Our assembly lines move parts on wheeled carts that people push by hand. We want a low, flat-topped automatic tug that drives under a cart and pulls it from station to station.

1. **Load.** Tow a 2,000 kg cart on a level floor, with up to 300 kg on the tug's own top. One ramp of 3 %: there the cart weighs 1,000 kg at most.
2. **Movement.** At least 1.4 m/s on the level, equally well in both directions. It must turn on the spot inside a 1.7 m circle.
3. **Room.** The carts leave 300 mm of height and 650 mm between their wheels. Length up to 1,600 mm. Mass up to 320 kg, for our goods lift.
4. **Cart and fixtures.** Each cart has a 16 mm drop pin at its middle. The tug must stop within 5 mm of the pin. Load fixtures use two M8 screws, 550 mm apart on the centre line.
5. **Energy.** Eight hours at an average 250 W, from our 48 V chargers. Batteries must also be exchangeable by hand, with no lift over 25 kg.
6. **Safety.** Driverless trucks to ISO 3691-4, with personnel protection to PL d both ways. It must stop before it touches anyone, fully loaded.
7. **Site.** Indoors, dry, sealed concrete. Magnetic guide tape and 13.56 MHz station tags are already on the floor. Orders come over Wi-Fi.
8. **Breakdown.** Two people must be able to push a dead tug clear, even with its batteries out.
9. **Supply.** 150 a year, in lots of ten to twenty. Works cost below €16,000, bought parts included. We are a sheet-metal and machine shop. There is no budget for casting dies or injection moulds, and only one welding bay.

## Design

## What the floor has to give

I budget 250 kg for the vehicle. My sum of the pieces comes to about 277 kg, so I use that for the loads.

- **Running:** 2 % rolling drag on cart, tug and deck load, 2,577 × 9.81 × 0.02 = 506 N.
- **Starting at 0.2 m/s²:** 2.5 % for the cart, 2,000 × (0.245 + 0.2) = 890 N at the pin. The tug itself takes 110 N, so the tyres must give 1,000 N.
- **Ramp:** cart, deck load and tug are 1,577 kg. At 3 % slope and 2 % drag this asks about 775 N.

At a friction of 0.6, 1,000 N needs 1,670 N on the driven wheels, out of 2,720 N of total weight. The mass limit rules out ballast, so springs must move weight from the casters to the driven wheels.

## Layout under a cart

| Question | Alternative | Why it loses | Chosen |
|---|---|---|---|
| Steering | One steered wheel at an end | Turns about the far axle; the bumper sweeps over 2.6 m | Two driven wheels at mid-length, steered by speed difference; four casters |
| Motors | In line with the wheels | 164 mm each between the carriers; the motor alone is 172 mm | Lengthwise, with right-angle reducers |
| Wheel suspension | Rigid | A 3 % ramp foot lifts the wheels 9 mm | Sprung |
| Its guide | 150 mm arm pivoted at axle height | 545 N of pull shifts 545 × 100/150 = 363 N of wheel load, with opposite sign in reverse | Upright ball rails |
| Battery | Lithium pack | Dearer, and the price aim decides | Four sealed lead-acid units |
| Frame | Casting | Needs tooling | Slotted laser-cut plates, welded |

The body is 1,400 × 560 × 250 mm. Two webs form a central spine for drives and controls. Four battery modules fill the side bays, and the casters stand under the end caps.

## Holding the driven wheels down

Each wheel carrier runs on two size 20 ball rails, 10 mm up and 15 mm down. Two springs press it down: (142 − 85) mm × 6.5 N/mm = 370 N each. With 172 N of unsprung weight, a wheel carries about 910 N, and the pair grips with 2 × 910 × 0.6 = 1,090 N.

Stiffer preload would grip better, but the four springs already push up 1,480 N. The frame without its modules weighs about 1,610 N, so much more would lift it off its casters during a battery change.

At the ramp's foot the wheels droop 9 mm and lose 117 N each. That leaves 950 N of grip for the 775 N needed.

Towing at deck height shifts 900 × 0.25/1.2 = 188 N between the caster pairs. Each pair starts with about 450 N, so both stay down.

The casters alone carry the deck load. Their wheels trail by 25 mm, so in a turn both at one end can stand 25 mm nearer to one side, and on an uneven floor one caster may carry all of its side. With 300 kg centred 20 mm off the tug's centre line, that caster bears 2,943 × 243/396 = 1,806 N of load and 900 × 223/396 = 507 N of tug. Driven wheels drooping at a ramp's foot add about 130 N. That makes 2,440 N of the rated 2,450 N, which leaves nothing for spring tolerance or a heavier tug.

## Torque from motor to tyre

| Case | Needed per wheel | Available |
|---|---|---|
| Level, running | 25 N m | 43 N m rated |
| Ramp | 39 N m | 43 N m rated |
| Start | 50 N m | 105 N m peak |

The motor gives 2.39 N m; through 20:1 at 90 % that is 43 N m. At 3,000 rpm the 200 mm wheel turns at 150 rpm, which is 1.57 m/s.

The wheel hangs 38.5 mm outside the outer of two 6205 bearings, which stand 45 mm apart. That bearing carries 910 × 83.5/45 = 1,690 N of weight, or 5,250 N if the two wheels ever take the whole loaded tug, against ratings of about 14 kN dynamic and 7.8 kN static. The axle floats in the reducer's hollow output, so the reducer's own bearings carry no wheel load.

## Coupling the cart

A stainless socket screws into a beam between the webs. Its 27 mm cone leads to a 16.5 mm bore, so even a square-ended 16 mm pin is caught 5.5 mm off centre. The bore is blind, to keep pin and dirt off the cables. The deck lifts off over the socket.

## Batteries that lift out

Four 12 V, 52 Ah units hold 2.5 kWh; the shift asks 2.0 kWh. One pack would weigh about 78 kg, so I split it into four modules of about 19.5 kg with two handles each.

A rib on each module end runs in a slotted acetal gate whose mouth catches 15 mm either way. Tapered dowels then align the module before its plug meets the socket. The ribs are off centre, so a module turned round stops high above the contacts. Lead-acid cells can gas while charging, so each box has six vent slots of 30 × 5 mm and an inlet at the plug.

## Stopping, guiding and wiring

A safety scanner looks through an open window at each end, backed by a pressure-sensitive bumper. From 1.57 m/s, the loaded 2,580 kg stops in 2.9 m at 1,090 N. With 0.15 s of reaction, 10 % and 0.1 m added, that is 3.6 m, inside a 4.9 m field. The safety controller allows more than 0.5 m/s only where coded magnetic strips lie beside the tape; near slopes of over 1 % there are none.

The tape sensor hangs 24 mm above the floor. An opening keeps the steel floor plate 45 mm from its sides and 30 mm from its ends, and its bridge is aluminium.

Cables pass the bulkheads in three grommet lanes: mainly power, battery and signals. Motor leads have slack for the carrier's 25 mm travel, and clips hold the side lanes' cables off the motor plugs.

## What the main pieces are made from

At 150 a year, laser, brake and machine tools suit nearly everything. The tyre needs a simple mould.

| Pieces | Material | Process and what it asks |
|---|---|---|
| Floor, caster shelves, tow beam | S235, 10 mm | Laser, tap; flat outlines |
| Webs, bulkheads, ribs, deck | S235, 6 mm | Laser, some bent; tabs and half-laps locate the welds |
| Side panels, caps | DC01, 2 mm | Laser, bend; pressed-in nuts |
| Fascias | 5052, 3 mm | Laser |
| Module boxes | DC01, 1.5 and 2 mm | Laser, bend, weld |
| Drive bases, carriers, rod feet, spring seats | S235, 14 to 20 mm | Laser, then mill only the working faces |
| Axles; hubs and housings | 42CrMo4; C45 | Turn, with keyways or drilled holes |
| Wheel core and tyre | 6061; natural rubber | Turn; mould the tyre onto a grooved rim |
| Tow socket, deck bushes | Stainless 304 | Turn |
| Module guides | 6063 | Saw from bar |

Motors, reducers, rails, bearings, casters, batteries, sensors and most controls are bought; the control board is made to our own layout.

## Building it and getting back in

The frame is tapped, welded and coated. Each suspension is built on the bench, slid in from the side, located by its own two dowels and screwed to the web. The gearmotors go down into the rear bay, forward under its bulkhead and outward onto their axles. Wired trays, caps, side panels, wheels, deck and modules follow. To remove a gearmotor later, the deck, its wheel and hub, and the plate with the servo drives come off first.

## Check against the brief

| Target | Verdict |
|---|---|
| 2,000 kg cart | Met: breaking away with the deck loaded takes 2,000 × 0.245 + 577 × 0.196 = 603 N, a friction of 0.33. A start at 0.2 m/s² takes 1,000 N of 1,090 N at an assumed 0.6, so it must be set to the friction measured on site. With the deck loaded it must start at 0.15 m/s² |
| 300 kg on top | Not shown, even with the load's centre within 20 mm of the tug's centre line: up to 2.44 kN on a caster rated 250 kg. Casters with a higher rating at 1.57 m/s must be chosen. A load centred over a side edge or corner could overload one caster, so before release the load fixtures must be given stops that keep its centre within those 20 mm; their places have to be worked out from the loads' widths, which the brief doesn't give |
| 3 % ramp, 1,000 kg | Met when running: 775 N of 950 N. A start at the ramp's foot must stay below 0.08 m/s². The crest uses 9 of 10 mm of upward travel |
| 1.4 m/s, both ways | Met, 1.57 m/s, once coded strips are laid at most 10 m apart and if the braking test allows it; without strips the tug is held to 0.5 m/s |
| 1.7 m circle | Met for the tug alone, about 1.53 m. Under a cart it has 38 mm a side, so curves with a coupled cart have to be worked out from the carts' wheelbase |
| 300 mm high, 650 mm wide, 1,600 mm long | Met: 263 mm over the handles, 574 mm over the hub caps, 1,440 mm over the bumpers |
| 320 kg | Met by estimate, 277 kg; 27 kg over my own budget |
| Stop within 5 mm | To be tested |
| 16 mm pin; M8 at 550 mm | Met for fit; the tug has no coupling actuator, so the pin must be dropped and lifted at the cart; the buyer has yet to say who or what does that |
| 8 h at 250 W, 48 V | Met with new batteries, at 80 % discharge; ageing to be tested. Below 80 % of their capacity they no longer last the shift, so they need a replacement interval. The chargers need a pilot pair to switch the charging socket on; whether the existing ones have it must be asked |
| 25 kg lift | Met, about 19.5 kg |
| Stop before touching anyone | Straight ahead: met by calculation on the level at friction 0.6, 3.6 m in a 4.9 m field; down a 1 % fall it takes 4.5 m, which is to be tested. Down the ramp, from 0.5 m/s, 1,577 kg takes 0.6 m of a 2.5 m field. Beside the tug: missed; the scanners look only 43° to each side, so its flanks are unguarded when it turns on the spot. Before release, each flank needs a PL d scanner that stops the turn before contact; its place, its field beside the cart's wheels and its cost have to be worked out |
| ISO 3691-4, PL d | PL d units chosen; whole system to be tested, and the flanks need guarding first |
| Tape, tags, Wi-Fi | Sensors and radio fitted; to be tested on site |
| Pushing when dead | A key switch frees the brakes from a standby battery; effort to be tested |
| €16,000 | Not costed, which must be done before release; lead-acid batteries, flat plates and standard gearmotors serve it, the two flank scanners count against it |
| No dies or injection moulds; one welding bay | No dies: met, with one tyre mould. The suspension is screwed, not welded; the bay's workload is to be tested |

The model doesn't yet have the stronger casters, the flank scanners or the load fixtures' stops. Some weak spots stay open. Grip depends on a clean floor, and so does stopping: at a friction of 0.43 the loaded tug already needs 4.8 m of its 4.9 m field on the level. A 1 % fall, the steepest that may have strips, takes 2,580 × 9.81 × 0.01 = 253 N off the braking; there it needs as much at a friction of 0.57. Braking must be tested fully loaded on the site's floor, down the steepest fall with strips, before the tug runs among people, and may cost some top speed. Only their weight holds the modules down; each needs a latch. With three modules out, one caster is almost unloaded, so they should be exchanged one at a time, and the tug's steadiness when pushed without them has to be worked out. The deck has no seal, so the tug stays indoors.

design.py (build123d, millimetres) builds the pieces and their assembly, and ends with product, the parts list, where each made piece names the folder of its shop programs. Its other words: bodies: what moves as one, the first standing still; joins: how the copies of a body hold; joints: a tree, each at 0 in the pose drawn; stops: copies that meet at the end of a range; couples: gears, screws, belts and cables; rolls: how it runs on the floor; springs: their two ends; cables: drawn only; order: each copy with the way it comes from, and how far; show: about six seconds of the product at work; along: threaded on before the wire is fixed; carries: the load of its use; yearly: how many are made in a year; spec: the ratings, loads, sizes and flows of such a product; drives: what moves each axis; tools: tool points with their payload. Part 1 of 4:

FILE: design.py
"""Low-profile flat-top AGV: a two-way, tape-guided tugger with two drive wheels, four casters and four battery modules."""
import math
from functools import cache

from build123d import *


# ---------------------------------------------------------------- Sizes
# Body. The front, with the controls, is at -x; the left side is at -y.
LENGTH, WIDTH, HEIGHT = 1400, 560, 250
GROUND = 25  # floor gap
SLOPE = 100  # run and rise of the end slopes
BAY_IN, BAY_OUT = 165, 505  # ends of the module bays
SPINE = 122  # half the width of the deck's spine
PLATE, PLATE_R = 6, 8  # frame plate and its bend radius
HEAVY = 10  # floor, shelves and tow beam
SKIN, SKIN_R = 2, 2  # covers and their bend radius
SLOT_PLAY, COVER_PLAY, PANEL_PLAY = 0.2, 1, 0.4  # a tab in its slot; a cover round the frame; a side panel at each end
HALF = WIDTH / 2
FLOOR_Z = GROUND + HEAVY
UNDER = HEIGHT - PLATE
INSIDE = HALF - SKIN - COVER_PLAY  # the floor's edge behind a cover
WEB_Y = SPINE - PLATE / 2
CAP_LENGTH = LENGTH / 2 - BAY_OUT - PLATE
PANEL_HALF = BAY_IN - PLATE - PANEL_PLAY
CLEAR = {3: 3.4, 4: 4.5, 5: 5.5, 6: 6.6, 8: 9}
PITCH = {3: 0.5, 4: 0.7, 5: 0.8, 6: 1, 8: 1.25, 12: 1.75}
SINK = {5: 11.3, 6: 13.5, 8: 18}  # for ISO 10642 heads
COUNTERBORE = {5: (10, 4.5), 6: (11, 7)}  # for ISO 4762 heads: diameter, depth
FINE = 1.5  # pitch of the large fine threads

# Frame
TAB = 30
TAB_SLOT_OFF = (HEAVY - SLOT_PLAY) / 2  # a slot in the floor is as wide as the floor is thick: the tab lies on one flank, and a weld from below fills the rest
WEB_TABS, BULKHEAD_TABS = (-670, -390, -290, -130, 130, 290, 390, 670), (-200, 200)
LAP_Z = 140  # where webs and inner bulkheads halve
FLANGE, FLANGE_HOLE = 45, 30  # top flange of the bulkheads, and its screws from the outer face
INNER_FLANGE, END_FLANGE = 250, 108  # half lengths
INNER_SCREWS, END_SCREWS, BEAM_SCREWS = (-232, -80, 80, 232), (-80, 80), (-85, 85)
BEAM_W = 80
REDUCER_WINDOW = (104, 158)  # width and top; open at the foot, so that the reducer passes with its carrier on the droop stop
DOORWAY_Z = 157  # the gearmotors pass under the rear inner bulkhead; the front one is closed, and keeps floor dirt from the controls
LANE_Y, LANE_Z, GROMMET_HOLE = 88, 182, 36  # three cable lanes: mainly power left, battery middle, signals right
LANES = (-LANE_Y, 0, LANE_Y)
COVER_Y, COVER_Z, COVER_FLANGE = 264, (60, 193), 26  # screws that hold caps and side panels
SHELF_L, SHELF_HALF, SHELF_NOTCH = 134, 251, (55, 112)
RIBS_Y, RIB_REACH, RIB_TIP, RIB_FOOT, RIB_TAB, RIB_TAB_Z, RIB_PLAY = (-180, -50, 50, 180), 83, 10, 176, 20, 190, 0.3  # under the caps' tops

# Deck fittings
FITTING_X = 275
TOW_HEAD, TOW_HEAD_H, TOW_PLAY = 34, 5, 1.5  # the head stands on the tow beam and passes through the deck, which lifts off over it
TOW_D, TOW_BORE, TOW_DEEP = 24, 16.5, 40  # takes a cart's 16 mm drop pin; blind, to keep pin and dirt off the cables
TOW_MOUTH, TOW_CONE, TOW_FLATS = 27, 9, 30  # the cone catches a chamfered pin 7 mm off centre; flats for a 30 mm spanner
BUSH_D, BUSH_HEAD, BUSH_HEAD_H = 14, 20, 2.5
BUSH_L, BUSH_TAP, BUSH_DRILL = 20, 12, 17  # blind, as the controls lie under it

# Drive wheel. Places along the axle count from the vehicle's middle plane.
WHEEL_D, WHEEL_W, WHEEL_OUT = 200, 50, 284
CORE_D, CORE_RECESS, WEB_T, TYRE_EDGE = 150, 130, 12, 3
DISC_D, DISC_T, DISC_SINK = 142, 3, 3
HUB_CAP_D, HUB_CAP_H = 45, 6
ARCH_R, ARCH_Z = 110, 104
AXLE_Z = WHEEL_D / 2
WHEEL_IN = WHEEL_OUT - WHEEL_W
DISC_AT = WHEEL_OUT - DISC_SINK - DISC_T
# Hub, axle and bearings
CORE_GROOVES, GROOVE_W, GROOVE_DEEP = (14, 36), 6, 1.5  # in the core's rim, to key the tyre
WHEEL_PILOT, WHEEL_PCD, WHEEL_BOLTS = 50, 80, 6
HUB_D, HUB_NOSE, HUB_NOSE_L, HUB_FLANGE, HUB_PILOT_L, HUB_BORE = 100, 33, 6, 16, 10, 24
BEARING_BORE, BEARING_D, BEARING_W, BEARING_GAP = 25, 52, 15, 30  # ISO 15 size 6205-2RS
AXLE_END, AXLE_END_L, AXLE_COLLAR, AXLE_NUT, RELIEF = 20, 32, 32, 20, 3
KEY_L, END_KEY, HUB_KEY = 25, (6, 6, 3.5), (8, 7, 4)  # DIN 6885: width, height, depth in the shaft
HOUSING_D, HOUSING_FLANGE, HOUSING_T, LIP_D, LIP_T = 70, 120, 8, 46, 4
END_PLAY = 0.2  # of the outer rings, between the reducer's pilot and the housing's lip; the carrier is faced to hold it
AXLE_FLOAT = 2  # under the axle's end in the reducer's bore: only the wheel bearings locate the axle
FIT = 0.03  # taken off a pilot that slides into a bore
# Reducer and motor
RATIO = 20
REDUCER_PILOT, REDUCER_PILOT_L, REDUCER_PCD, REDUCER_FLANGE = 80, 4, 100, 12
MOTOR_Y, MOTOR_X = 70, 78  # the motor's axis and flange face
MOTOR_SQ, MOTOR_PILOT, MOTOR_PCD, MOTOR_SHAFT, MOTOR_FLANGE = 80, 70, 90, 19, 8  # 80 frame servo flange
STATOR_L, BRAKE_L, ENCODER_L = 108, 38, 26
# Both sockets stand on the motor's tail, clear of the bulkhead. Rows: from the flange, thread, the plug's diameter and length
POWER_PLUG, ENCODER_PLUG = (127, 17, 22, 50), (160, 12, 15, 45)  # M17 for motor and brake; M12 to IEC 61076-2-101
PLUG_SEAT, PLUG_THREAD = 46, 8  # from the motor's axis; length of a socket's barrel
CLIP_X, CLIP_Z, CLIP_EYE, CLIP_W, CLIP_SCREW = 226, 184, (34, 22), 10, 25  # a clip on each web holds the side lane's cables off the plugs
CLIP_SWING, CLIP_RUN = 12, (30, 54)  # they swing so far out, between these distances from the clip
# Suspension
# Each wheel carrier runs on two upright ball rails, so pulling and braking leave the wheel's load as it is, forward and back.
BUMP, DROOP = 10, 15
BASE_T, BASE_HALF, BASE_Z, BASE_BOLT, BASE_BOLT_Z = 14, 150, (36, 214), 135, (52, 198)
BASE_PIN, BASE_PIN_Z, BASE_PIN_PLAY, PRESS = 10, 174, 0.2, 0.03  # two dowels find a hole and a slot in the web
TRACK_X, TRACK_DEEP = (74, 116), 2  # grooves in the base; their inner flanks, cut in one set-up, hold the rails parallel
GUIDE_W, GUIDE_H, GUIDE_L, GUIDE_PITCH, GUIDE_Z = 20, 17.5, 140, 60, 140  # ISO 12090-1 size 20 rail, tapped from below
RUNNER_W, RUNNER_L, RUNNER_H, RUNNER_GAP, RUNNER_HOLES, RUNNER_Z = 44, 92, 30, 4.6, (32, 50), 142  # its long block
CARRIER_T, CARRIER_R, CARRIER_HALF, CARRIER_TOP = 15, 62, 120, 178
CARRIER_WINDOW, WELL_Y = (88, 36), 228  # in the floor, for the drooping carrier and for the wheel
LUG_T, LUG_TAP, LUG_DRILL = 20, 17, 21  # rod feet and spring seats
FOOT_W, FOOT_Z, FOOT_BOLT, FOOT_NOSE = 40, 48, 12, 16
SEAT_W, SEAT_Z, SEAT_BOLT, SEAT_HOLE, SEAT_POCKET = 50, 85, 16, 19, 3
ROD_D, ROD_SHANK, ROD_BODY, ROD_Y, ROD_TOP, ROD_THREAD = 12, 16, 24, 205, 242, 80  # the step from shank to body ends the bump, whatever the preload
ROD_CENTRE = 3  # the 60 degree centre hole in the stud
# 6.5 N/mm and 368 N each. With 172 N of unsprung weight a wheel carries 908 N, and 790 N at the foot of a 3 per cent ramp.
# The springs push up less than the frame weighs without its modules: the casters keep 900 N, and 130 N with all four modules out.
# The free spring and its cup end 19 below the rod's tip on the droop stop, and 4 with the wheel on the floor: the nut alone squeezes it and lets it down.
SPRING_D, SPRING_WIRE, SPRING_COILS, SPRING_FITTED, SPRING_FREE = 44, 4.5, 10.5, 85, 142
CUP_D, CUP_T, CUP_NOSE, CUP_NOSE_L, SPRING_PLAY = 44, 4, 34, 6, 1
GUIDE_X, GUIDE_AT, ROD_X = TRACK_X[0] + GUIDE_W / 2, SPINE + BASE_T - TRACK_DEEP, sum(TRACK_X) / 2
CARRIER_IN = GUIDE_AT + RUNNER_H
CARRIER_OUT = CARRIER_IN + CARRIER_T
FOOT_TOP = FOOT_Z + LUG_T / 2
BEARING_AT = [CARRIER_IN + REDUCER_PILOT_L + k * (BEARING_W + BEARING_GAP) for k in range(2)]
HUB_AT = BEARING_AT[1] + BEARING_W
HUB_L = HUB_NOSE_L + HUB_FLANGE + HUB_PILOT_L
WEB_AT = HUB_AT + HUB_NOSE_L + HUB_FLANGE
AXLE_AT = BEARING_AT[0] - AXLE_END_L
AXLE_L = DISC_AT - AXLE_AT
KEYS_AT = (AXLE_END_L / 2 - 1, HUB_AT - AXLE_AT + 2 + KEY_L / 2)  # middles, along the axle
SPRING_Z = SEAT_Z + LUG_T / 2 - SEAT_POCKET

# Casters
CASTER_X, CASTER_Y, CASTER_H, CASTER_OPENING = 600, 198, 105, 146
CASTER_D, CASTER_W, CASTER_TRAIL, CASTER_TWIN = 75, 24, 25, 19
CASTER_PLATE, CASTER_HOLES = (85, 100, 6), (60, 80)  # standard top plate, M8

# End caps. Their x counts from the end wall.
CAP_R = 4
FASCIA_W, FASCIA_H, FASCIA_T = 442, 116, 3
FASCIA_WINDOW, FASCIA_SCREWS = (412, 104), (426, 88)
PANEL_HOLE, PANEL_NOTCH = 22.3, (3.2, 24.1)  # IEC 60947-5-1 mounting hole, with its key recess: width, and size over hole and recess
NOTCH_PLAY, NOTCH_LUG = 0.3, 2.8  # the lug on a device is shorter than the fascia is thick, so that its nut bears
FRONT_STOP, REAR_STOP = (-143, 35), (0, 15)
RED_BUTTONS, GREEN_BUTTONS, YELLOW_BUTTON = ((-73, 35), (-143, -10)), ((-38, 35), (-73, -10)), (-108, -10)
SELECTOR = (-108, 35)
ISOLATOR, ISOLATOR_D = (-8, -22), 40
ISOLATOR_NOTCH = (6, 47)  # two recesses take the knob's torque: width, and size over both
DISPLAY, DISPLAY_SIZE, DISPLAY_BODY, DISPLAY_STUDS = (94, 0), (114, 100), (92, 80), (104, 90)
LAMP_X, LAMP_SIZE, LAMP_SCREW = 190, (78, 22), 45
LEGEND_SIZE, LEGEND_T = (28, 41), 1  # the holder under each button and the selector
CHARGE, ANTENNA, RELEASE = (-60, -15), (110, -15), (-120, -15)  # on the rear fascia
STOP_DEPTH, BUTTON_DEPTH, ISOLATOR_DEPTH, DISPLAY_DEPTH, LAMP_DEPTH = 42, 34, 50, 30, 18
WINDOW_SIZE, WINDOW_Z = (70, 38), 98  # unglazed: a safety scanner may not look through a pane
SONAR_Y, SONAR_Z, SONAR_D, SONAR_OUT, SONAR_IN = 235, 75, 12, 10, 18
BUMPER_L, BUMPER_H, BUMPER_OUT, BUMPER_Z = 490, 24, 20, 54
CHANNEL_DEEP, CHANNEL_T, CHANNEL_LIP, BUMPER_PITCH, BUMPER_LEAD, LEAD_HOLE, LEAD_CLEAR = 7, 1.5, 4, 75, -130, 8, 12
GRILLE, GRILLE_HOLE, GRILLE_PITCH, GRILLE_RINGS, GRILLE_SCREWS = (106, 160), 4, 6.5, 4, 66  # in each cheek, with four screws round it
GRILLE_D = 2 * GRILLE_RINGS * GRILLE_PITCH + GRILLE_HOLE
SOUNDER_SQ, SOUNDER_FLANGE, SOUNDER_DEPTH = 78, 8, 26  # behind each grille
# Sensors under the caps
BRIDGE_X, BRIDGE_T, BRIDGE_H, BRIDGE_HALF, BRIDGE_FOOT = (6, 180), 2, 16, 88, 111
BRIDGE_SCREWS = [(x, y) for x in (20, 168) for y in (-101, 101)]
TAPE_X, TAPE_SIZE, TAPE_SCREW, TAPE_LEAD = 95, (30, 160, 25), 68, 52  # its face is 24 above the tape, just below the floor plate
TAPE_OPENING = (120, 220)  # keeps the floor's steel 45 from the sensor's sides and 30 from its ends
SCANNER_X, SCANNER_SQ, SCANNER_BODY, SCANNER_H, SCANNER_HOLES = 47, 80, 30, 90, (44, 60)
SCANNER_HEAD, SCANNER_PLUG = -10, (24, 16)  # the head looks 43 degrees to each side through the window; the plug is in its left side
STANDBY, STANDBY_SIZE, STANDBY_SCREW, STANDBY_PORT = (159, 186), (48, 92, 56), 53, 30  # on the rear shelf
BOX_X, BOX_SIZE, BOX_SCREW, PORT_PITCH, PORT_H = 140, (50, 200, 20), 107, 24, 8

# Battery modules. Their +y faces the spine; z counts from the floor plate.
MODULE_L, MODULE_W, MODULE_Y = 320, 150, 201
CASE, CASE_R, LID_PLAY = 1.5, 1.5, 0.4
TRAY_H, LID_H = 34, 28
GUIDE_SIZE, GUIDE_LEAD = (20, 34, 9), (10, 7)
# A rib on each end of a module runs in a slotted plate on the bulkhead. It guides the module across the vehicle and keeps it from
# tipping out; being off centre, it stops a module that is turned round 75 above the contacts
KEY_Y, KEY_SQ, KEY_Z = 20, 10, (52, 182)
GATE_T, GATE_Z, GATE_W, GATE_STEM, GATE_HEAD, GATE_BEVEL = 8, (23, 169), 100, 40, 34, 5
GATE_SLOT, GATE_MOUTH, GATE_FUNNEL, GATE_SCREWS = 12, 40, 24, ((-34, 150), (34, 150), (0, 35))
MODULE_X = (BAY_IN + BAY_OUT) / 2
MODULE_H = HEIGHT - FLOOR_Z
LID_SCREW_X, LID_SCREW_Z = 85, MODULE_H - 17  # two screws in the lid's outer skirt
# Inside a module
LID_SCREW_Y = 45  # and one at each end, near the back
BATTERY, BATTERY_X, POSTS = (224, 135, 175), -22, (90, 30)  # size 6-EVF-52
VENTS, VENT_SIZE, VENT_PITCH, VENT_Z = 6, (30, 5), 40, MODULE_H - LID_H - 4  # charging gas leaves by these slots in the back; air comes in beside the socket
PAD_SIZE, SIDE_PAD_SIZE, PAD_R = (180, 110), (180, 40), 6
PAD_T, PAD_SEAT = 6, 4.5  # foam: free, and squeezed by the battery
STRAP_W, STRAP_Y, STRAP_FOOT, STRAP_STUD = 30, -12, 18, 126  # 19 from the posts, which wear boots
POST_D, POST_H, BOOT_BORE = 16, 11, 15.5
PLUG_X, PLUG_Y, PLUG_NOTCH, PLUG_SCREWS, PLUG_TOP, POLE = 122, 52, 48, (9, 52), 64, 7
SOCKET_H, SOCKET_SCREW, SOCKET_NOSE, SOCKET_LEAD, SOCKET_WINDOW = 20, 18, 85, 4, (31, 23)  # its crimped leads leave through the web, low enough to pass under a drooping motor
DOWELS, DOWEL_D, DOWEL_H, DOWEL_FLATS, DOWEL_TIP, DOWEL_CONE = ((-146, -45), (146, -45)), 12, 34, 10, 3, 14  # they catch 4.8 aside, and are home before the plug
# Handles
HANDLE_X, BAIL_W, BAIL_REACH, BAIL_D, BAIL_R = 105, 104, 37, 8, 10
GRIP_D, GRIP_L, SNUG = 13, 84, 0.3  # the grip's bore is so much under the bail
KEEPER_W, KEEPER_BASE, KEEPER_BACK, KEEPER_SCREWS = 86, 94, 24, (17, 32)
BAIL_TILT = math.degrees(math.asin((GRIP_D - BAIL_D) / 2 / BAIL_REACH))

# Electrics
TRAY_X, TRAY_L, TRAY_RISE, TRAY_HALF, TRAY_FOOT = -316, 294, 16, 74, 95
TRAY_SCREWS = [(TRAY_X + x, y) for x in (-125, 125) for y in (-86, 86)]
TRAY_Z = FLOOR_Z + TRAY_RISE
CONTACTOR, CONTACTOR_SCREW = (-426, -40), 27
FUSE, BUS, BLOCK_SCREW = (-448, 26), (-408, 26), 34
RAIL_X, RAIL_L, RAIL_SCREW, RAIL_H = -330, 210, 55, 7.5  # IEC 60715 TH 35-7.5
DIN_H, DIN_RELAY_H, DIN_FUSE_H, DIN_FUSE_TERMINAL = 100, 70, 52, 24
DIN_ROW = {"End clamp-1": 6, "Converter-1": 40, "End clamp-2": 6, "Precharge relay-1": 17.5, "Charge relay-1": 17.5, "Control fuse-1": 8, "Charge fuse-1": 8,
           "Safety controller-1": 45, "Edge monitor-1": 22.5, "Radio-1": 30, "End clamp-3": 6}
DIN_Y = {unit: 2 - RAIL_L / 2 + sum(list(DIN_ROW.values())[:k]) + width / 2 for k, (unit, width) in enumerate(DIN_ROW.items())}
BOARD_X, BOARD_SIZE, BOARD_T, BOARD_HOLES, STANDOFF = -222, (100, 130), 1.6, (88, 118), 10
BOARD_Z = TRAY_Z - SKIN + STANDOFF
BOARD_PLUGS = {"supply": (-38, -35), "safety": (-38, -5), "radio": (-38, 25), "front": (-22, 54), "rear": (0, 54), "drives": (22, 54),
               "right brake": (38, 34), "rfid": (38, 0), "left brake": (38, -32), "release": (22, -56)}
SINK_X, SINK_SIZE = 367, (186, 160, 6)
SINK_SCREWS = [(SINK_X + x, y) for x in (-78, 78) for y in (-15, 15)]
SERVO_Y, SERVO_SIZE, SERVO_SCREW = 52, (140, 40, 100), 77
SERVO_PORTS = {"encoder": (-55, 8), "motor": (-25, 8), "bus in": (0, -8), "bus out": (0, 8), "plus": (24, -8), "minus": (38, -8), "link": (56, 0),
               "safety": (-40, -8), "brake": (-20, -8)}
RFID_X, RFID_SQ, RFID_SCREW = -81, 70, 43
ZONE, ZONE_SCREW, ZONE_HOLE, ZONE_FACE = (-81, 82), 28, 36, 20  # the zone switch looks down beside the tape, so far above the floor

LOW = (Align.CENTER, Align.CENTER, Align.MIN)
HIGH = (Align.CENTER, Align.CENTER, Align.MAX)
CUT = Mode.SUBTRACT


def grid(across, along):
    return [(x * across / 2, y * along / 2) for x in (-1, 1) for y in (-1, 1)]


def circle(diameter, count, start=0):
    turns = [math.radians(start + 360 * k / count) for k in range(count)]
    return [(diameter / 2 * math.cos(a), diameter / 2 * math.sin(a)) for a in turns]


def facing(point, way):
    return Location(Plane(origin=point, z_dir=way))


def spot(place, *point):
    return (place * Pos(*point)).position


# ---------------------------------------------------------------- Places
FLIP, HALF_TURN, UPRIGHT = Rot(180, 0, 0), Rot(0, 0, 180), Rot(90, 0, 0)
ENDS = (Location(), HALF_TURN)  # front, rear
SIDES = (-1, 1)  # left, right
CAPS = [end * Pos(-LENGTH / 2, 0, 0) for end in ENDS]
SLOPE_FACE = Location(Plane(origin=(SLOPE / 2, 0, HEIGHT - SLOPE / 2), x_dir=(0, -1, 0), z_dir=(-1, 0, 1)))
FRONT, REAR = FASCIAS = [cap * SLOPE_FACE * Pos(0, 0, FASCIA_T) for cap in CAPS]
BEHIND = Pos(0, 0, -FASCIA_T) * FLIP
END_WALL = Location(Plane(origin=(0, 0, 0), x_dir=(0, -1, 0), z_dir=(-1, 0, 0)))
WALLS = [cap * END_WALL for cap in CAPS]
BRIDGES = [cap * Pos(0, 0, FLOOR_Z) for cap in CAPS]
SOUNDERS = [cap * facing((GRILLE[0], side * (HALF - SKIN), GRILLE[1]), (0, side, 0)) for cap in CAPS for side in SIDES]
BOXES = [cap * Pos(BOX_X, 0, CASTER_H + HEAVY) for cap in CAPS]
MODULES = [end * Pos(x, -MODULE_Y, FLOOR_Z) for end in ENDS for x in (-MODULE_X, MODULE_X)]
HANDLES = [module * turn * Pos(HANDLE_X, 0, MODULE_H) for module in MODULES for turn in ENDS]
BAILS = [handle * Pos(0, 0, BAIL_D / 2) * Rot(0, -BAIL_TILT, 0) for handle in HANDLES]
CASTERS = [Pos(x * CASTER_X, y * CASTER_Y, 0) for x in (-1, 1) for y in SIDES]
AXLES = [Location(Plane(origin=(0, 0, AXLE_Z), x_dir=(1, 0, 0), z_dir=(0, side, 0))) for side in SIDES]
FLANKS = [end * UPRIGHT for end in ENDS]  # left, right: y is upward, z outward from the middle plane
FLAT = Rot(-90, 0, 0)  # in a flank: z is upward, and y inward
RODS = [flank * Pos(s * ROD_X, 0, ROD_Y) * FLAT for flank in FLANKS for s in SIDES]
MOTORS = [Location(Plane(origin=(MOTOR_X, side * MOTOR_Y, AXLE_Z), x_dir=(0, -1, 0), z_dir=(-1, 0, 0))) for side in SIDES]
CLIPS = [Pos(CLIP_X, side * (SPINE - PLATE), CLIP_Z) * Rot(90 * side, 0, 0) for side in SIDES]
SERVOS = [Pos(SINK_X, side * SERVO_Y, FLOOR_Z + SINK_SIZE[2]) for side in SIDES]
BULKHEADS_X = (-BAY_OUT - PLATE / 2, -BAY_IN + PLATE / 2, BAY_IN - PLATE / 2, BAY_OUT + PLATE / 2)
BAY_FACES = ((-BAY_OUT, 1), (-BAY_IN, -1), (BAY_IN, 1), (BAY_OUT, -1))
GUIDES = [Location(Plane(origin=(x, side * COVER_Y, z), x_dir=(0, way, 0), z_dir=(way, 0, 0))) for x, way in BAY_FACES for side in SIDES for z in COVER_Z]
GATES = [Location(Plane(origin=(x, side * (MODULE_Y - KEY_Y), FLOOR_Z), x_dir=(0, way, 0), z_dir=(way, 0, 0))) for x, way in BAY_FACES for side in SIDES]

DECK_SCREWS = ([(s * (BAY_IN - FLANGE_HOLE), y) for s in (-1, 1) for y in INNER_SCREWS]
               + [(s * (BAY_OUT + PLATE - FLANGE_HOLE), y) for s in (-1, 1) for y in END_SCREWS] + [(0, y) for y in BEAM_SCREWS])
GATE_TAPS = [(side * (MODULE_Y - KEY_Y) + y, FLOOR_Z + z) for side in SIDES for y, z in GATE_SCREWS]
BASE_BOLTS = [(s * BASE_BOLT, z) for s in SIDES for z in BASE_BOLT_Z]
BASE_PINS = [(s * BASE_BOLT, BASE_PIN_Z) for s in SIDES]
GUIDE_BOLTS = [(s * GUIDE_X, GUIDE_Z + n * GUIDE_PITCH) for s in SIDES for n in (-1, 0, 1)]
FOOT_BOLTS = [(s * ROD_X + n * FOOT_BOLT, FOOT_Z) for s in SIDES for n in (-1, 1)]
RUNNER_BOLTS = [(s * GUIDE_X + x, RUNNER_Z - AXLE_Z + y) for s in SIDES for x, y in grid(*RUNNER_HOLES)]  # from the axle
SEAT_BOLTS = [(s * ROD_X + n * SEAT_BOLT, SEAT_Z - AXLE_Z) for s in SIDES for n in (-1, 1)]
SCANNER_SCREWS = [(SCANNER_X + x, y) for x, y in grid(*SCANNER_HOLES)]
STANDBY_SCREWS = [(STANDBY[0], STANDBY[1] + s * STANDBY_SCREW) for s in (-1, 1)]
BUMPER_SCREWS = [k * BUMPER_PITCH for k in range(-3, 4)]
SERVO_SCREWS = [(x, side * SERVO_Y) for side in SIDES for x in (-SERVO_SCREW, SERVO_SCREW)]
BLOCK_SCREWS = ([(CONTACTOR[0] + x, CONTACTOR[1]) for x in (-CONTACTOR_SCREW, CONTACTOR_SCREW)]
                + [(x, y + s * BLOCK_SCREW) for x, y in (FUSE, BUS) for s in (-1, 1)])
RAIL_SCREWS = [(RAIL_X, y) for y in (-RAIL_SCREW, RAIL_SCREW)]
BOARD_SCREWS = [(BOARD_X + x, y) for x, y in grid(*BOARD_HOLES)]
LAMP_SCREWS = grid(2 * LAMP_X, 2 * LAMP_SCREW)
GRILLE_HOLES = [(0, 0)] + [p for ring in range(1, GRILLE_RINGS + 1) for p in circle(2 * ring * GRILLE_PITCH, 6 * ring)]
SOUNDER_SCREWS = grid(GRILLE_SCREWS, GRILLE_SCREWS)
CLIP_TAPS = [(s * CLIP_X, CLIP_Z + n * CLIP_SCREW) for s in SIDES for n in (-1, 1)]  # at both ends, so that the webs are alike
STRAP_STUDS = [(BATTERY_X + s * STRAP_STUD, STRAP_Y) for s in (-1, 1)]
KEEPER_HOLES = [(-KEEPER_SCREWS[0], s * KEEPER_SCREWS[1]) for s in (-1, 1)]
FLOOR_BRIDGES = [tuple(spot(cap, x, y, 0))[:2] for cap in CAPS for x, y in BRIDGE_SCREWS]
FLOOR_SOCKETS = [tuple(spot(module, PLUG_X + s * SOCKET_SCREW, PLUG_Y, 0))[:2] for module in MODULES for s in (-1, 1)]
FLOOR_READERS = [(RFID_X, s * RFID_SCREW) for s in (-1, 1)] + [(ZONE[0] + s * ZONE_SCREW, ZONE[1]) for s in (-1, 1)]
FLOOR_DOWELS = [tuple(spot(module, x, y, 0))[:2] for module in MODULES for x, y in DOWELS]
FLOOR_TAPS = {8: FLOOR_DOWELS, 5: TRAY_SCREWS + SINK_SCREWS, 4: FLOOR_SOCKETS + FLOOR_READERS}
SHELF_TAPS = {8: [(LENGTH / 2 - CASTER_X + x, side * CASTER_Y + y) for side in SIDES for x, y in grid(*CASTER_HOLES)],
              5: [(BOX_X, s * BOX_SCREW) for s in (-1, 1)] + STANDBY_SCREWS}


# ---------------------------------------------------------------- Sections
def folded(points, thickness, radius):
    """Section of a bent sheet. The points run along one face, as if its corners were sharp; the metal lies on their left."""
    near = [Vector(*p) for p in points]
    ways = [(b - a).normalized() for a, b in zip(near, near[1:])]
    left = [Vector(-w.Y, w.X) for w in ways]
    mitres = [(a + b) / (1 + a.dot(b)) for a, b in zip(left, left[1:])]
    far = [p + m * thickness for p, m in zip(near, [left[0], *mitres, left[-1]])]
    radii = radius if isinstance(radius, tuple) else [radius] * len(mitres)
    with BuildSketch() as section:
        Polygon(*near, *far[::-1], align=None)
        for p, q, a, b, r in zip(near[1:], far[1:], ways, ways[1:], radii):
            outer, inner = (p, q) if a.cross(b).Z > 0 else (q, p)
            fillet(section.vertices().sort_by_distance(inner)[0], r)
            fillet(section.vertices().sort_by_distance(outer)[0], r + thickness)
    return section.sketch


def hat(half_top, half_foot, rise, thickness, radius):
    """Section of a bridge that stands on two feet."""
    leg, top = half_top - thickness, rise - thickness
    return folded([(-half_foot, 0), (-leg, 0), (-leg, top), (leg, top), (leg, 0), (half_foot, 0)], thickness, radius)


def contour(profile):
    """Radius and height of each corner of a turned profile, from rows of diameter, height and chamfer."""
    corners = [Vector(row[0] / 2, row[1]) for row in profile]
    points = []
    for k, (row, here) in enumerate(zip(profile, corners)):
        neighbours = (corners[k - 1], corners[(k + 1) % len(corners)])
        points += [here + (other - here).normalized() * row[2] for other in neighbours] if len(row) > 2 else [here]
    return [(p.X, p.Y) for p in points]


def half_section(profile):
    with BuildSketch(Plane.XZ) as section:
        Polygon(*contour(profile), align=None)
    return section.sketch


def discs(points, diameter):
    with BuildSketch() as holes:
        with Locations(*points):
            Circle(diameter / 2)
    return holes.sketch


# ---------------------------------------------------------------- Frame
def make_floor_plate():
    end = LENGTH / 2 - SKIN - COVER_PLAY
    with BuildPart() as floor:
        with BuildSketch():
            RectangleRounded(2 * end, 2 * INSIDE, 4)
            with Locations((-MODULE_X, 0), (MODULE_X, 0)):
                Rectangle(BAY_OUT - BAY_IN + 2 * PLATE, WIDTH)
            with Locations((0, -HALF), (0, HALF)):
                RectangleRounded(WHEEL_D - 14, 2 * (HALF - WELL_Y), 8, mode=CUT)
            with Locations(*grid(2 * CASTER_X, 2 * CASTER_Y)):
                Circle(CASTER_OPENING / 2, mode=CUT)
            with Locations(*[(0, s * (CARRIER_OUT + (HOUSING_T - CARRIER_T) / 2)) for s in SIDES]):
                RectangleRounded(*CARRIER_WINDOW, 8, mode=CUT)
            with Locations(*[(s * (LENGTH / 2 - TAPE_X), 0) for s in (-1, 1)]):
                RectangleRounded(*TAPE_OPENING, 30, mode=CUT)
            with Locations((RFID_X, 0)):
                RectangleRounded(RFID_SQ + 2, RFID_SQ + 2, 4, mode=CUT)
            with Locations(ZONE):
                Circle(ZONE_HOLE / 2, mode=CUT)
            with Locations(*[(x, s * (SPINE - PLATE + TAB_SLOT_OFF)) for x in WEB_TABS for s in SIDES]):
                Rectangle(TAB + SLOT_PLAY, HEAVY, mode=CUT)
            with Locations(*[(x - bay * TAB_SLOT_OFF, y) for x, bay in BAY_FACES for y in BULKHEAD_TABS]):
                Rectangle(HEAVY, TAB + SLOT_PLAY, mode=CUT)
            for size, places in FLOOR_TAPS.items():
                add(discs(places, size), mode=CUT)
        extrude(amount=HEAVY)
        with Locations(*[Pos(x, y, 0) * FLIP for x, y in FLOOR_BRIDGES]):
            CounterSinkHole(CLEAR[5] / 2, SINK[5] / 2, counter_sink_angle=90)
    return floor.part


def make_web():
    """Lies flat, y upward; the right one is the left one turned end for end."""
    nose = LENGTH / 2 - 10
    with BuildPart() as web:
        with BuildSketch():
            with Locations((0, FLOOR_Z)):
                Rectangle(2 * BAY_OUT, UNDER - FLOOR_Z, align=LOW[1:])
                Rectangle(2 * nose, CASTER_H - FLOOR_Z, align=LOW[1:])
            with Locations(*[(x, GROUND) for x in WEB_TABS]):
                Rectangle(TAB, HEAVY, align=LOW[1:])
            with Locations(*[(x, LAP_Z) for x in BULKHEADS_X[1:3]]):
                Rectangle(PLATE + SLOT_PLAY, HEIGHT, align=LOW[1:], mode=CUT)
            with Locations(*[(s * (BAY_IN - FLANGE / 2 - 1), UNDER - PLATE - PLATE_R - 1) for s in (-1, 1)]):
                Rectangle(FLANGE + 2 + SLOT_PLAY, HEIGHT, align=LOW[1:], mode=CUT)
            with Locations((0, UNDER - HEAVY)):
                Rectangle(BEAM_W + SLOT_PLAY, HEIGHT, align=LOW[1:], mode=CUT)
            RectangleRounded(REDUCER_WINDOW[0], 2 * REDUCER_WINDOW[1], 10, mode=CUT)
            with Locations(*[(x + PLUG_X, FLOOR_Z) for x in (-MODULE_X, MODULE_X)]):
                RectangleRounded(SOCKET_WINDOW[0], 2 * SOCKET_WINDOW[1], 3, mode=CUT)
            add(discs(BASE_BOLTS, 8), mode=CUT)
            add(discs(CLIP_TAPS, 4), mode=CUT)
            add(discs(BASE_PINS[:1], BASE_PIN + BASE_PIN_PLAY), mode=CUT)
            with Locations(BASE_PINS[1]):
                SlotOverall(BASE_PIN + 4, BASE_PIN + BASE_PIN_PLAY, mode=CUT)
        extrude(amount=PLATE)
    return web.part


def bulkhead(top, lap, flange_half, screws, doorway=False, ribs=()):
    """Stands across the vehicle with its outer face at x = 0 and its top flange toward +x."""
    root = UNDER - PLATE - PLATE_R
    with BuildPart() as plate:
        with BuildSketch(Plane.YZ):
            with Locations((0, FLOOR_Z)):
                Rectangle(WIDTH, top - FLOOR_Z, align=LOW[1:])
            with Locations(*[(y, GROUND) for y in BULKHEAD_TABS]):
                Rectangle(TAB, HEAVY, align=LOW[1:])
            with Locations((-WEB_Y, lap), (WEB_Y, lap)):
                Rectangle(PLATE + SLOT_PLAY, HEIGHT, align=HIGH[1:], mode=CUT)
            with Locations((0, root)):
                Rectangle(2 * flange_half, HEIGHT, align=LOW[1:], mode=CUT)
            with Locations(*[(s * (flange_half + PLATE / 2), root + 14) for s in SIDES]):
                SlotOverall(44, PLATE, rotation=90, mode=CUT)
            with Locations((0, UNDER)):
                Rectangle(2 * (SPINE + COVER_PLAY), HEIGHT, align=LOW[1:], mode=CUT)
            if doorway:
                Rectangle(2 * WEB_Y, lap, align=LOW[1:], mode=CUT)
                RectangleRounded(2 * WEB_Y - PLATE - SLOT_PLAY, 2 * DOORWAY_Z, 8, mode=CUT)
            for y in ribs:
                with Locations((y, RIB_TAB_Z)):
                    Rectangle(PLATE + SLOT_PLAY, RIB_TAB + SLOT_PLAY, mode=CUT)
            add(discs(GATE_TAPS, 6), mode=CUT)
            add(discs([(y, LANE_Z) for y in LANES], GROMMET_HOLE), mode=CUT)
            add(discs([(s * COVER_Y, z) for s in SIDES for z in COVER_Z], CLEAR[6]), mode=CUT)
        extrude(amount=PLATE)
        with BuildSketch(Plane.XZ):
            add(folded([(FLANGE, UNDER), (0, UNDER), (0, root - 2)], PLATE, PLATE_R))
        extrude(amount=flange_half, both=True)
        with BuildSketch(Plane.XY.offset(UNDER)):
            add(discs([(FLANGE_HOLE, y) for y in screws], 6))
        extrude(amount=-PLATE, mode=CUT)
    return plate.part


def make_inner_bulkhead():
    return bulkhead(UNDER, LAP_Z, INNER_FLANGE, INNER_SCREWS)


def make_motor_bulkhead():
    return bulkhead(UNDER, LAP_Z, INNER_FLANGE, INNER_SCREWS, doorway=True)


def make_end_bulkhead():
    return bulkhead(HEIGHT, CASTER_H, END_FLANGE, END_SCREWS, ribs=RIBS_Y)


def make_cap_rib():
    """Carries a cap's top. Lies flat, y upward, with the bulkhead's face at x = 0."""
    top = HEIGHT - SKIN - RIB_PLAY
    with BuildPart() as rib:
        with BuildSketch() as outline:
            Polygon((0, RIB_FOOT), (0, top), (-RIB_REACH, top), (-RIB_REACH, top - RIB_TIP), (-PLATE, RIB_FOOT), align=None)
            fillet(outline.vertices().group_by(Axis.X)[0], 4)
            with Locations((PLATE / 2, RIB_TAB_Z)):
                Rectangle(PLATE, RIB_TAB)
        extrude(amount=PLATE / 2, both=True)
    return rib.part


def make_caster_shelf():
    start = CAP_LENGTH - SHELF_L
    with BuildPart() as shelf:
        with BuildSketch() as outline:
            with Locations((start + SHELF_L / 2, 0)):
                Rectangle(SHELF_L, 2 * SHELF_HALF)
            fillet(outline.vertices().group_by(Axis.X)[0], 10)
            with Locations((start, 0)):
                RectangleRounded(2 * SHELF_NOTCH[0], 2 * SHELF_NOTCH[1], 5, mode=CUT)
            for size, places in SHELF_TAPS.items():
                add(discs(places, size), mode=CUT)
        extrude(amount=HEAVY)
    return shelf.part


def make_tow_beam():
    with BuildPart() as beam:
        with BuildSketch():
            Rectangle(BEAM_W, 2 * SPINE)
            Circle(TOW_D / 2, mode=CUT)
            add(discs([(0, y) for y in BEAM_SCREWS], 6), mode=CUT)
        extrude(amount=HEAVY)
    return beam.part


# ---------------------------------------------------------------- Deck and covers
def make_deck():
    with BuildPart() as deck:
        with BuildSketch() as outline:
            Rectangle(2 * (BAY_OUT + PLATE - COVER_PLAY), 2 * SPINE)
            Rectangle(2 * BAY_IN, WIDTH)
            fillet(outline.vertices(), 3)
            Circle((TOW_HEAD + TOW_PLAY) / 2, mode=CUT)
            add(discs([(-FITTING_X, 0), (FITTING_X, 0)], BUSH_D + 0.5), mode=CUT)
        extrude(amount=PLATE)
        with Locations(*[(x, y, PLATE) for x, y in DECK_SCREWS]):
            CounterSinkHole(CLEAR[6] / 2, SINK[6] / 2, counter_sink_angle=90)
    return deck.part


TOW_TOP, TOW_THREAD, TOW_NECK = PLATE + TOW_HEAD_H, HEAVY + 2, TOW_D - 2.2
TOW_L = TOW_DEEP - TOW_TOP + 3
TOW_SOCKET = [(0, -TOW_L), (TOW_NECK, -TOW_L, 1), (TOW_NECK, -TOW_THREAD), (TOW_D, 1.1 - TOW_THREAD), (TOW_D, -RELIEF), (TOW_NECK, -RELIEF), (TOW_NECK, 0),
              (TOW_HEAD, 0), (TOW_HEAD, TOW_TOP, 1), (TOW_MOUTH, TOW_TOP), (TOW_BORE, TOW_TOP - TOW_CONE), (TOW_BORE, TOW_TOP - TOW_DEEP), (0, TOW_TOP - TOW_DEEP)]
DECK_BUSH = [(0, -BUSH_L), (BUSH_D, -BUSH_L, 1), (BUSH_D, -RELIEF), (BUSH_D - 2.2, -RELIEF), (BUSH_D - 2.2, 0), (BUSH_HEAD, 0), (BUSH_HEAD, BUSH_HEAD_H, 1),
             (8, BUSH_HEAD_H), (8, BUSH_HEAD_H - BUSH_TAP), (6.8, BUSH_HEAD_H - BUSH_TAP), (6.8, BUSH_HEAD_H - BUSH_DRILL), (0, BUSH_HEAD_H - BUSH_DRILL - 1.2)]


def make_tow_socket():
    """Stands on the tow beam."""
    with BuildPart() as socket:
        revolve(half_section(TOW_SOCKET), Axis.Z)
        with Locations((0, -TOW_FLATS), (0, TOW_FLATS)):
            Box(TOW_HEAD, TOW_FLATS, TOW_TOP, align=LOW, mode=CUT)
    return socket.part


def make_deck_bush():
    """An M8 fixing point for a load fixture."""
    with BuildPart() as bush:
        revolve(half_section(DECK_BUSH), Axis.Z)
    return bush.part


CLINCH_HOLE = {3: 4.2, 4: 5.4, 5: 6.4, 6: 8.7}
COVER_NUT_IN = HALF - COVER_Y


def make_side_panel():
    """Its outer face is at y = 0, its flanges point to +y."""
    flat = PANEL_HALF - SKIN - SKIN_R
    with BuildPart() as panel:
        with BuildSketch(Plane.XY.offset(FLOOR_Z + 1)):
            add(folded([(-PANEL_HALF, COVER_FLANGE), (-PANEL_HALF, 0), (PANEL_HALF, 0), (PANEL_HALF, COVER_FLANGE)], SKIN, SKIN_R))
        extrude(amount=UNDER - PANEL_PLAY - FLOOR_Z - 1)
        with BuildSketch(Plane.XZ):
            with Locations((0, GROUND)):
                Rectangle(2 * (flat - SKIN), HEAVY + 1, align=LOW[1:])
        extrude(amount=-SKIN)
        with BuildSketch(Plane.XZ):
            with Locations((0, ARCH_Z)):
                Circle(ARCH_R)
                Rectangle(2 * ARCH_R, ARCH_Z, align=HIGH[1:])
        extrude(amount=-SKIN, mode=CUT)
        with BuildSketch(Plane.YZ):
            add(discs([(COVER_NUT_IN, z) for z in COVER_Z], CLINCH_HOLE[6]))
        extrude(amount=PANEL_HALF, both=True, mode=CUT)
    return panel.part


CAP_PROFILE = [(CAP_LENGTH, HEIGHT), (SLOPE, HEIGHT), (0, HEIGHT - SLOPE), (0, GROUND)]


def make_cap_skin():
    with BuildPart() as skin:
        with BuildSketch(Plane.XZ):
            add(folded(CAP_PROFILE, SKIN, CAP_R))
        extrude(amount=HALF, both=True)
        with BuildSketch(Plane(SLOPE_FACE)):
            RectangleRounded(*FASCIA_WINDOW, 3)
            add(discs(grid(*FASCIA_SCREWS), CLINCH_HOLE[4]))
        extrude(amount=-SKIN, mode=CUT)
        with BuildSketch(Plane(END_WALL)):
            with Locations((0, WINDOW_Z)):
                RectangleRounded(*WINDOW_SIZE, 3)
            add(discs([(s * SONAR_Y, SONAR_Z) for s in SIDES], SONAR_D + 0.3))
            add(discs([(x, BUMPER_Z) for x in BUMPER_SCREWS], CLINCH_HOLE[3]))
            add(discs([(-BUMPER_LEAD, BUMPER_Z)], LEAD_HOLE))
        extrude(amount=-SKIN, mode=CUT)
    return skin.part


def make_right_cheek():
    """Fills the skin's end; its outer face is at y = 0."""
    mitre = SKIN * math.tan(math.radians(22.5))
    flat, top = CAP_LENGTH - SKIN - SKIN_R, HEIGHT - SKIN
    with BuildPart() as cheek:
        with BuildSketch(Plane.XZ) as outline:
            Polygon((SKIN, GROUND), (flat - SKIN, GROUND), (flat - SKIN, FLOOR_Z + 1), (flat, FLOOR_Z + 1), (flat, top), (SLOPE + mitre, top),
                    (SKIN, HEIGHT - SLOPE - mitre), align=None)
            fillet([v for v in outline.vertices() if v.X < flat - 10 and v.Y > FLOOR_Z], CAP_R)
            with Locations(GRILLE):
                add(discs(GRILLE_HOLES, GRILLE_HOLE), mode=CUT)
                add(discs(SOUNDER_SCREWS, CLEAR[4]), mode=CUT)
        extrude(amount=SKIN)
        with BuildSketch(Plane.XY.offset(FLOOR_Z + 1)):
            add(folded([(CAP_LENGTH, -COVER_FLANGE), (CAP_LENGTH, 0), (flat - 10, 0)], SKIN, SKIN_R))
        extrude(amount=top - FLOOR_Z - 1)
        with BuildSketch(Plane.YZ.offset(CAP_LENGTH)):
            add(discs([(-COVER_NUT_IN, z) for z in COVER_Z], CLINCH_HOLE[6]))
        extrude(amount=-SKIN, mode=CUT)
    return cheek.part


def make_left_cheek():
    with BuildPart() as cheek:
        add(make_right_cheek())
        mirror(about=Plane.XZ, mode=Mode.REPLACE)
    return cheek.part


def keyed_holes(points):
    """Holes for 22 mm panel devices; the recess points up the slope."""
    with BuildSketch() as holes:
        with Locations(*points):
            Circle(PANEL_HOLE / 2)
            Rectangle(PANEL_NOTCH[0], PANEL_NOTCH[1] - PANEL_HOLE / 2, align=LOW[1:])
    return holes.sketch


def fascia_blank():
    with BuildSketch() as blank:
        RectangleRounded(FASCIA_W, FASCIA_H, 3)
        add(discs(grid(*FASCIA_SCREWS), CLEAR[4]), mode=CUT)
        add(discs(LAMP_SCREWS, 3), mode=CUT)
        with Locations((-LAMP_X, 0), (LAMP_X, 0)):
            SlotOverall(*LAMP_SIZE, rotation=90, mode=CUT)
    return blank.sketch


def make_front_fascia():
    with BuildPart() as fascia:
        with BuildSketch():
            add(fascia_blank())
            add(keyed_holes([FRONT_STOP, SELECTOR, *RED_BUTTONS, *GREEN_BUTTONS, YELLOW_BUTTON]), mode=CUT)
            with Locations(ISOLATOR):
                Circle((ISOLATOR_D + 0.5) / 2, mode=CUT)
                Rectangle(*ISOLATOR_NOTCH, mode=CUT)
            with Locations(DISPLAY):
                RectangleRounded(DISPLAY_BODY[0] + 1, DISPLAY_BODY[1] + 1, 3, mode=CUT)
                with GridLocations(*DISPLAY_STUDS, 2, 2):
                    Circle(CLEAR[3] / 2, mode=CUT)
        extrude(amount=-FASCIA_T)
    return fascia.part


def make_rear_fascia():
    with BuildPart() as fascia:
        with BuildSketch():
            add(fascia_blank())
            add(keyed_holes([REAR_STOP, CHARGE, ANTENNA, RELEASE]), mode=CUT)
        extrude(amount=-FASCIA_T)
    return fascia.part


def channel_section():
    """A C rail: height across, depth outward."""
    a, t, deep, lip = BUMPER_H / 2, CHANNEL_T, CHANNEL_DEEP, CHANNEL_LIP
    half = [(a, 0), (a, deep), (a - lip, deep), (a - lip, deep - t), (a - t, deep - t), (a - t, t)]
    return half + [(-u, v) for u, v in half[::-1]]


def make_bumper_channel():
    with BuildPart() as channel:
        with BuildSketch(Plane.YZ):
            Polygon(*channel_section(), align=None)
        extrude(amount=BUMPER_L / 2, both=True)
        with BuildSketch():
            add(discs([(x, 0) for x in BUMPER_SCREWS], CLEAR[3]))
            add(discs([(-BUMPER_LEAD, 0)], LEAD_CLEAR))
        extrude(amount=CHANNEL_T, mode=CUT)
    return channel.part


# ---------------------------------------------------------------- Battery modules
def pan(length, width, height, sheet, radius):
    """A sheet with four sides folded up, corner to corner."""
    a, b, corner = length / 2, width / 2, sheet + radius
    with BuildPart() as box:
        for plane, across, along in ((Plane.XZ, a, b), (Plane.YZ, b, a)):
            with BuildSketch(plane):
                add(folded([(-across, height), (-across, 0), (across, 0), (across, height)], sheet, radius))
            extrude(amount=along - corner - 0.5, both=True)
        with BuildSketch(Plane.XY.offset(corner + sheet)):
            with Locations((0, sheet / 2 - b), (0, b - sheet / 2)):
                Rectangle(length - 2 * sheet - 0.5, sheet)
            with Locations((sheet / 2 - a, 0), (a - sheet / 2, 0)):
                Rectangle(sheet, width - 2 * sheet - 0.5)
        extrude(amount=height - corner - sheet)
    return box.part


def make_module_tray():
    with BuildPart() as tray:
        add(pan(MODULE_L, MODULE_W, TRAY_H, CASE, CASE_R))
        with BuildSketch():
            with Locations((PLUG_X, MODULE_W / 2)):
                RectangleRounded(PLUG_NOTCH, 2 * (MODULE_W / 2 - PLUG_Y + 22), 4)
            add(discs(DOWELS, DOWEL_D + 0.6))
            add(discs(STRAP_STUDS, 5))
        extrude(amount=TRAY_H, mode=CUT)
    return tray.part


WALL_X, WALL_Y, WALL_FOOT = MODULE_L / 2 - CASE, MODULE_W / 2 - CASE, CASE + CASE_R
WALL_H = MODULE_H - 2 * WALL_FOOT
LID_L, LID_W = 2 * (WALL_X + LID_PLAY + SKIN), 2 * (WALL_Y + LID_PLAY + SKIN)
LID_SCREWS = ([facing((s * LID_SCREW_X, -WALL_Y, LID_SCREW_Z), (0, -1, 0)) for s in SIDES]
              + [facing((s * WALL_X, LID_SCREW_Y, LID_SCREW_Z), (s, 0, 0)) for s in SIDES])  # on the wall's outer face


def make_module_wall():
    """The outer side and both ends."""
    with BuildPart() as wall:
        with BuildSketch(Plane.XY.offset(WALL_FOOT)):
            add(folded([(-WALL_X, WALL_Y), (-WALL_X, -WALL_Y), (WALL_X, -WALL_Y), (WALL_X, WALL_Y)], CASE, CASE_R))
        extrude(amount=WALL_H)
        with Locations(*LID_SCREWS):
            Cylinder(CLINCH_HOLE[5] / 2, CASE, align=HIGH, mode=CUT)
    return wall.part


def make_module_back():
    with BuildPart() as back:
        with BuildSketch():
            with Locations((0, WALL_FOOT)):
                Rectangle(2 * (WALL_X - CASE), WALL_H, align=LOW[1:])
            with Locations((PLUG_X, 0)):
                RectangleRounded(PLUG_NOTCH, 2 * (SOCKET_H + 6), 4, mode=CUT)
            add(discs([(PLUG_X + s * PLUG_SCREWS[0], PLUG_SCREWS[1]) for s in (-1, 1)], CLEAR[4]), mode=CUT)
            with Locations((0, VENT_Z)):
                with GridLocations(VENT_PITCH, 0, VENTS, 1):
                    SlotOverall(*VENT_SIZE, mode=CUT)
        extrude(amount=CASE)
    return back.part


def make_module_lid():
    """Lies on its top face."""
    with BuildPart() as lid:
        add(pan(LID_L, LID_W, LID_H, SKIN, SKIN_R))
        with BuildSketch():
            add(discs([(s * (HANDLE_X + x), y) for s in (-1, 1) for x, y in KEEPER_HOLES], CLINCH_HOLE[5]))
        extrude(amount=SKIN, mode=CUT)
        with Locations(*[FLIP * Pos(0, 0, -MODULE_H) * screw for screw in LID_SCREWS]):
            Cylinder(CLEAR[5] / 2, 2 * SKIN, align=LOW, mode=CUT)
    return lid.part


def guide_section():
    """Along the module's way in, and outward from the bulkhead; both ends lead in."""
    a, t, (run, rise) = GUIDE_SIZE[1] / 2, GUIDE_SIZE[2], GUIDE_LEAD
    return [(-a, 0), (a, 0), (a, t - rise), (a - run, t), (run - a, t), (-a, t - rise)]

def make_module_guide():
    """Centres a module in its bay; a cover screw through it holds it."""
    with BuildPart() as guide:
        with BuildSketch(Plane.YZ):
            Polygon(*guide_section(), align=None)
        extrude(amount=GUIDE_SIZE[0] / 2, both=True)
        with Locations((0, 0, GUIDE_SIZE[2])):
            CounterSinkHole(CLEAR[6] / 2, SINK[6] / 2, counter_sink_angle=90)
    return guide.part


def make_module_rib():
    """A square tube on the module's end wall, which is on its -x side; the mitred foot leads in."""
    with BuildPart() as rib:
        with BuildSketch(Plane.XY.offset(KEY_Z[0])):
            Rectangle(KEY_SQ, KEY_SQ)
            Rectangle(KEY_SQ - 2 * CASE, KEY_SQ - 2 * CASE, mode=CUT)
        extrude(amount=KEY_Z[1] - KEY_Z[0])
        split(bisect_by=Plane(origin=(-KEY_SQ / 2, 0, KEY_Z[0]), z_dir=(-1, 0, 1)))
    return rib.part


def gate_outline():
    """y is upward from the floor plate."""
    (foot, top), slot = GATE_Z, GATE_SLOT / 2
    half = [(GATE_STEM / 2, foot), (GATE_STEM / 2, top - GATE_HEAD), (GATE_W / 2, top - GATE_HEAD), (GATE_W / 2, top), (GATE_MOUTH / 2, top),
            (slot, top - GATE_FUNNEL), (slot, KEY_Z[0] - 4)]
    with BuildSketch() as outline:
        Polygon(*half, *[(-x, y) for x, y in half[::-1]], align=None)
        fillet([v for v in outline.vertices() if v.Y < top - GATE_FUNNEL - 1], 4)
    return outline.sketch


def make_module_gate():
    """The slotted plate in which a module's rib runs."""
    top = GATE_Z[1]
    with BuildPart() as gate:
        extrude(gate_outline(), amount=GATE_T)
        with BuildSketch(Plane.YZ):
            Polygon((top - GATE_BEVEL, GATE_T), (top, GATE_T - GATE_BEVEL), (top, GATE_T), align=None)
        extrude(amount=GATE_W, both=True, mode=CUT)
        with Locations(*[(x, y, GATE_T) for x, y in GATE_SCREWS]):
            CounterSinkHole(CLEAR[6] / 2, SINK[6] / 2, counter_sink_angle=90)
    return gate.part


def foam_pad(size):
    with BuildPart() as pad:
        with BuildSketch():
            RectangleRounded(*size, PAD_R)
        extrude(amount=PAD_T)
    return pad.part


def make_battery_pad():
    return foam_pad(PAD_SIZE)


def make_side_pad():
    return foam_pad(SIDE_PAD_SIZE)


def make_battery_strap():
    leg = BATTERY[0] / 2 + SKIN_R + SKIN
    with BuildPart() as strap:
        with BuildSketch(Plane.XZ):
            add(hat(leg, leg + STRAP_FOOT, PAD_SEAT + BATTERY[2] + SKIN, SKIN, SKIN_R))
        extrude(amount=STRAP_W / 2, both=True)
        with BuildSketch():
            add(discs([(-STRAP_STUD, 0), (STRAP_STUD, 0)], CLEAR[5]))
        extrude(amount=SKIN, mode=CUT)
    return strap.part


KNUCKLE_R = BAIL_D / 2 + 0.2


def make_handle_keeper():
    """A base, a ramp at 45 degrees and a knuckle over the bail."""
    ramp = BAIL_D / 2 + KNUCKLE_R * math.sqrt(2)
    with BuildPart() as keeper:
        with BuildSketch(Plane.XZ):
            add(folded([(-KEEPER_BACK, 0), (-ramp, 0), (KNUCKLE_R, ramp + KNUCKLE_R), (KNUCKLE_R, 0.5)], SKIN, (SKIN_R, KNUCKLE_R)))
        extrude(amount=KEEPER_W / 2, both=True)
        with BuildSketch():
            with Locations((-KEEPER_BACK, 0)):
                RectangleRounded(KEEPER_BACK - 14, KEEPER_BASE, 3, align=(Align.MIN, Align.CENTER))
        extrude(amount=SKIN)
        with BuildSketch():
            add(discs(KEEPER_HOLES, CLEAR[5]))
        extrude(amount=SKIN, mode=CUT)
    return keeper.part


BAIL_GAP = 20


def make_handle_bail():
    a, g = BAIL_W / 2, BAIL_GAP / 2
    with BuildPart() as bail:
        with BuildLine() as path:
            FilletPolyline((0, g), (0, a), (BAIL_REACH, a), (BAIL_REACH, -a), (0, -a), (0, -g), radius=BAIL_R)
        with BuildSketch(Plane(origin=(0, g, 0), z_dir=(0, 1, 0))):
            Circle(BAIL_D / 2)
        sweep(path=path.line)
    return bail.part


def tube(outside, bore, length):
    with BuildPart() as sleeve:
        Cylinder(outside / 2, length, align=LOW)
        Cylinder(bore / 2, length, align=LOW, mode=CUT)
    return sleeve.part


def make_handle_grip():
    return tube(GRIP_D, BAIL_D - SNUG, GRIP_L)


# ---------------------------------------------------------------- Suspension
def base_outline():
    """y is upward from the ground; the window is open at the foot."""
    with BuildSketch() as outline:
        with Locations((0, sum(BASE_Z) / 2)):
            RectangleRounded(2 * BASE_HALF, BASE_Z[1] - BASE_Z[0], 8)
        RectangleRounded(REDUCER_WINDOW[0], 2 * REDUCER_WINDOW[1], 10, mode=CUT)
    return outline.sketch


def make_drive_base():
    """Lies on the web with its face at z = 0, and carries rails and rod feet."""
    with BuildPart() as base:
        extrude(base_outline(), amount=BASE_T)
        with Locations(*[(s * ROD_X, sum(BASE_Z) / 2, BASE_T) for s in SIDES]):
            Box(TRACK_X[1] - TRACK_X[0], HEIGHT, TRACK_DEEP, align=HIGH, mode=CUT)
        extrude(discs(BASE_BOLTS, CLEAR[8]), amount=BASE_T, mode=CUT)
        extrude(discs(BASE_PINS, BASE_PIN - PRESS), amount=BASE_T, mode=CUT)
        with Locations(*[Pos(x, y, 0) * FLIP for x, y in GUIDE_BOLTS]):
            CounterBoreHole(CLEAR[6] / 2, COUNTERBORE[6][0] / 2, COUNTERBORE[6][1])
        with Locations(*[Pos(x, y, 0) * FLIP for x, y in FOOT_BOLTS]):
            CounterSinkHole(CLEAR[8] / 2, SINK[8] / 2, counter_sink_angle=90)
    return base.part


REDUCER_BOLTS, LEAD_IN = circle(REDUCER_PCD, 4, 45), 0.8


def carrier_outline():
    """The axle is at the origin; y is upward. The lower edge ends the droop on the rod feet."""
    low = FOOT_TOP + DROOP
    with BuildSketch() as outline:
        with Locations((0, (low + CARRIER_TOP) / 2 - AXLE_Z)):
            RectangleRounded(2 * CARRIER_HALF, CARRIER_TOP - low, 5)
        Circle(CARRIER_R)
        Circle(REDUCER_PILOT / 2, mode=CUT)
    return outline.sketch


def make_wheel_carrier():
    with BuildPart() as carrier:
        extrude(carrier_outline(), amount=CARRIER_T)
        extrude(discs(REDUCER_BOLTS + SEAT_BOLTS, CLEAR[8]), amount=CARRIER_T, mode=CUT)
        with Locations(*[(x, y, CARRIER_T) for x, y in RUNNER_BOLTS]):
            CounterBoreHole(CLEAR[5] / 2, COUNTERBORE[5][0] / 2, COUNTERBORE[5][1])
        chamfer([e for e in carrier.edges().filter_by(GeomType.CIRCLE) if math.isclose(e.radius, REDUCER_PILOT / 2)], LEAD_IN)
    return carrier.part


FOOT_REACH, SEAT_REACH = ROD_Y - GUIDE_AT, ROD_Y - CARRIER_OUT


def lug_outline(width, reach, nose):
    """The rod is at the origin, and the heel at y = reach."""
    with BuildSketch() as outline:
        with Locations((0, reach)):
            Rectangle(width, reach + nose, align=HIGH[1:])
        fillet(outline.vertices().group_by(Axis.Y)[0], nose - 4)
    return outline.sketch


def lug(width, reach, nose, bolt, hole):
    """A block that two M8 screws draw against a plate."""
    with BuildPart() as block:
        extrude(lug_outline(width, reach, nose), amount=LUG_T / 2, both=True)
        Cylinder(hole / 2, LUG_T, mode=CUT)
        for size, depth in ((8, LUG_TAP), (6.8, LUG_DRILL)):
            with BuildSketch(Plane.XZ.offset(-reach)):
                add(discs([(-bolt, 0), (bolt, 0)], size))
            extrude(amount=depth, mode=CUT)
    return block.part


def make_rod_foot():
    return lug(FOOT_W, FOOT_REACH, FOOT_NOSE, FOOT_BOLT, ROD_D)
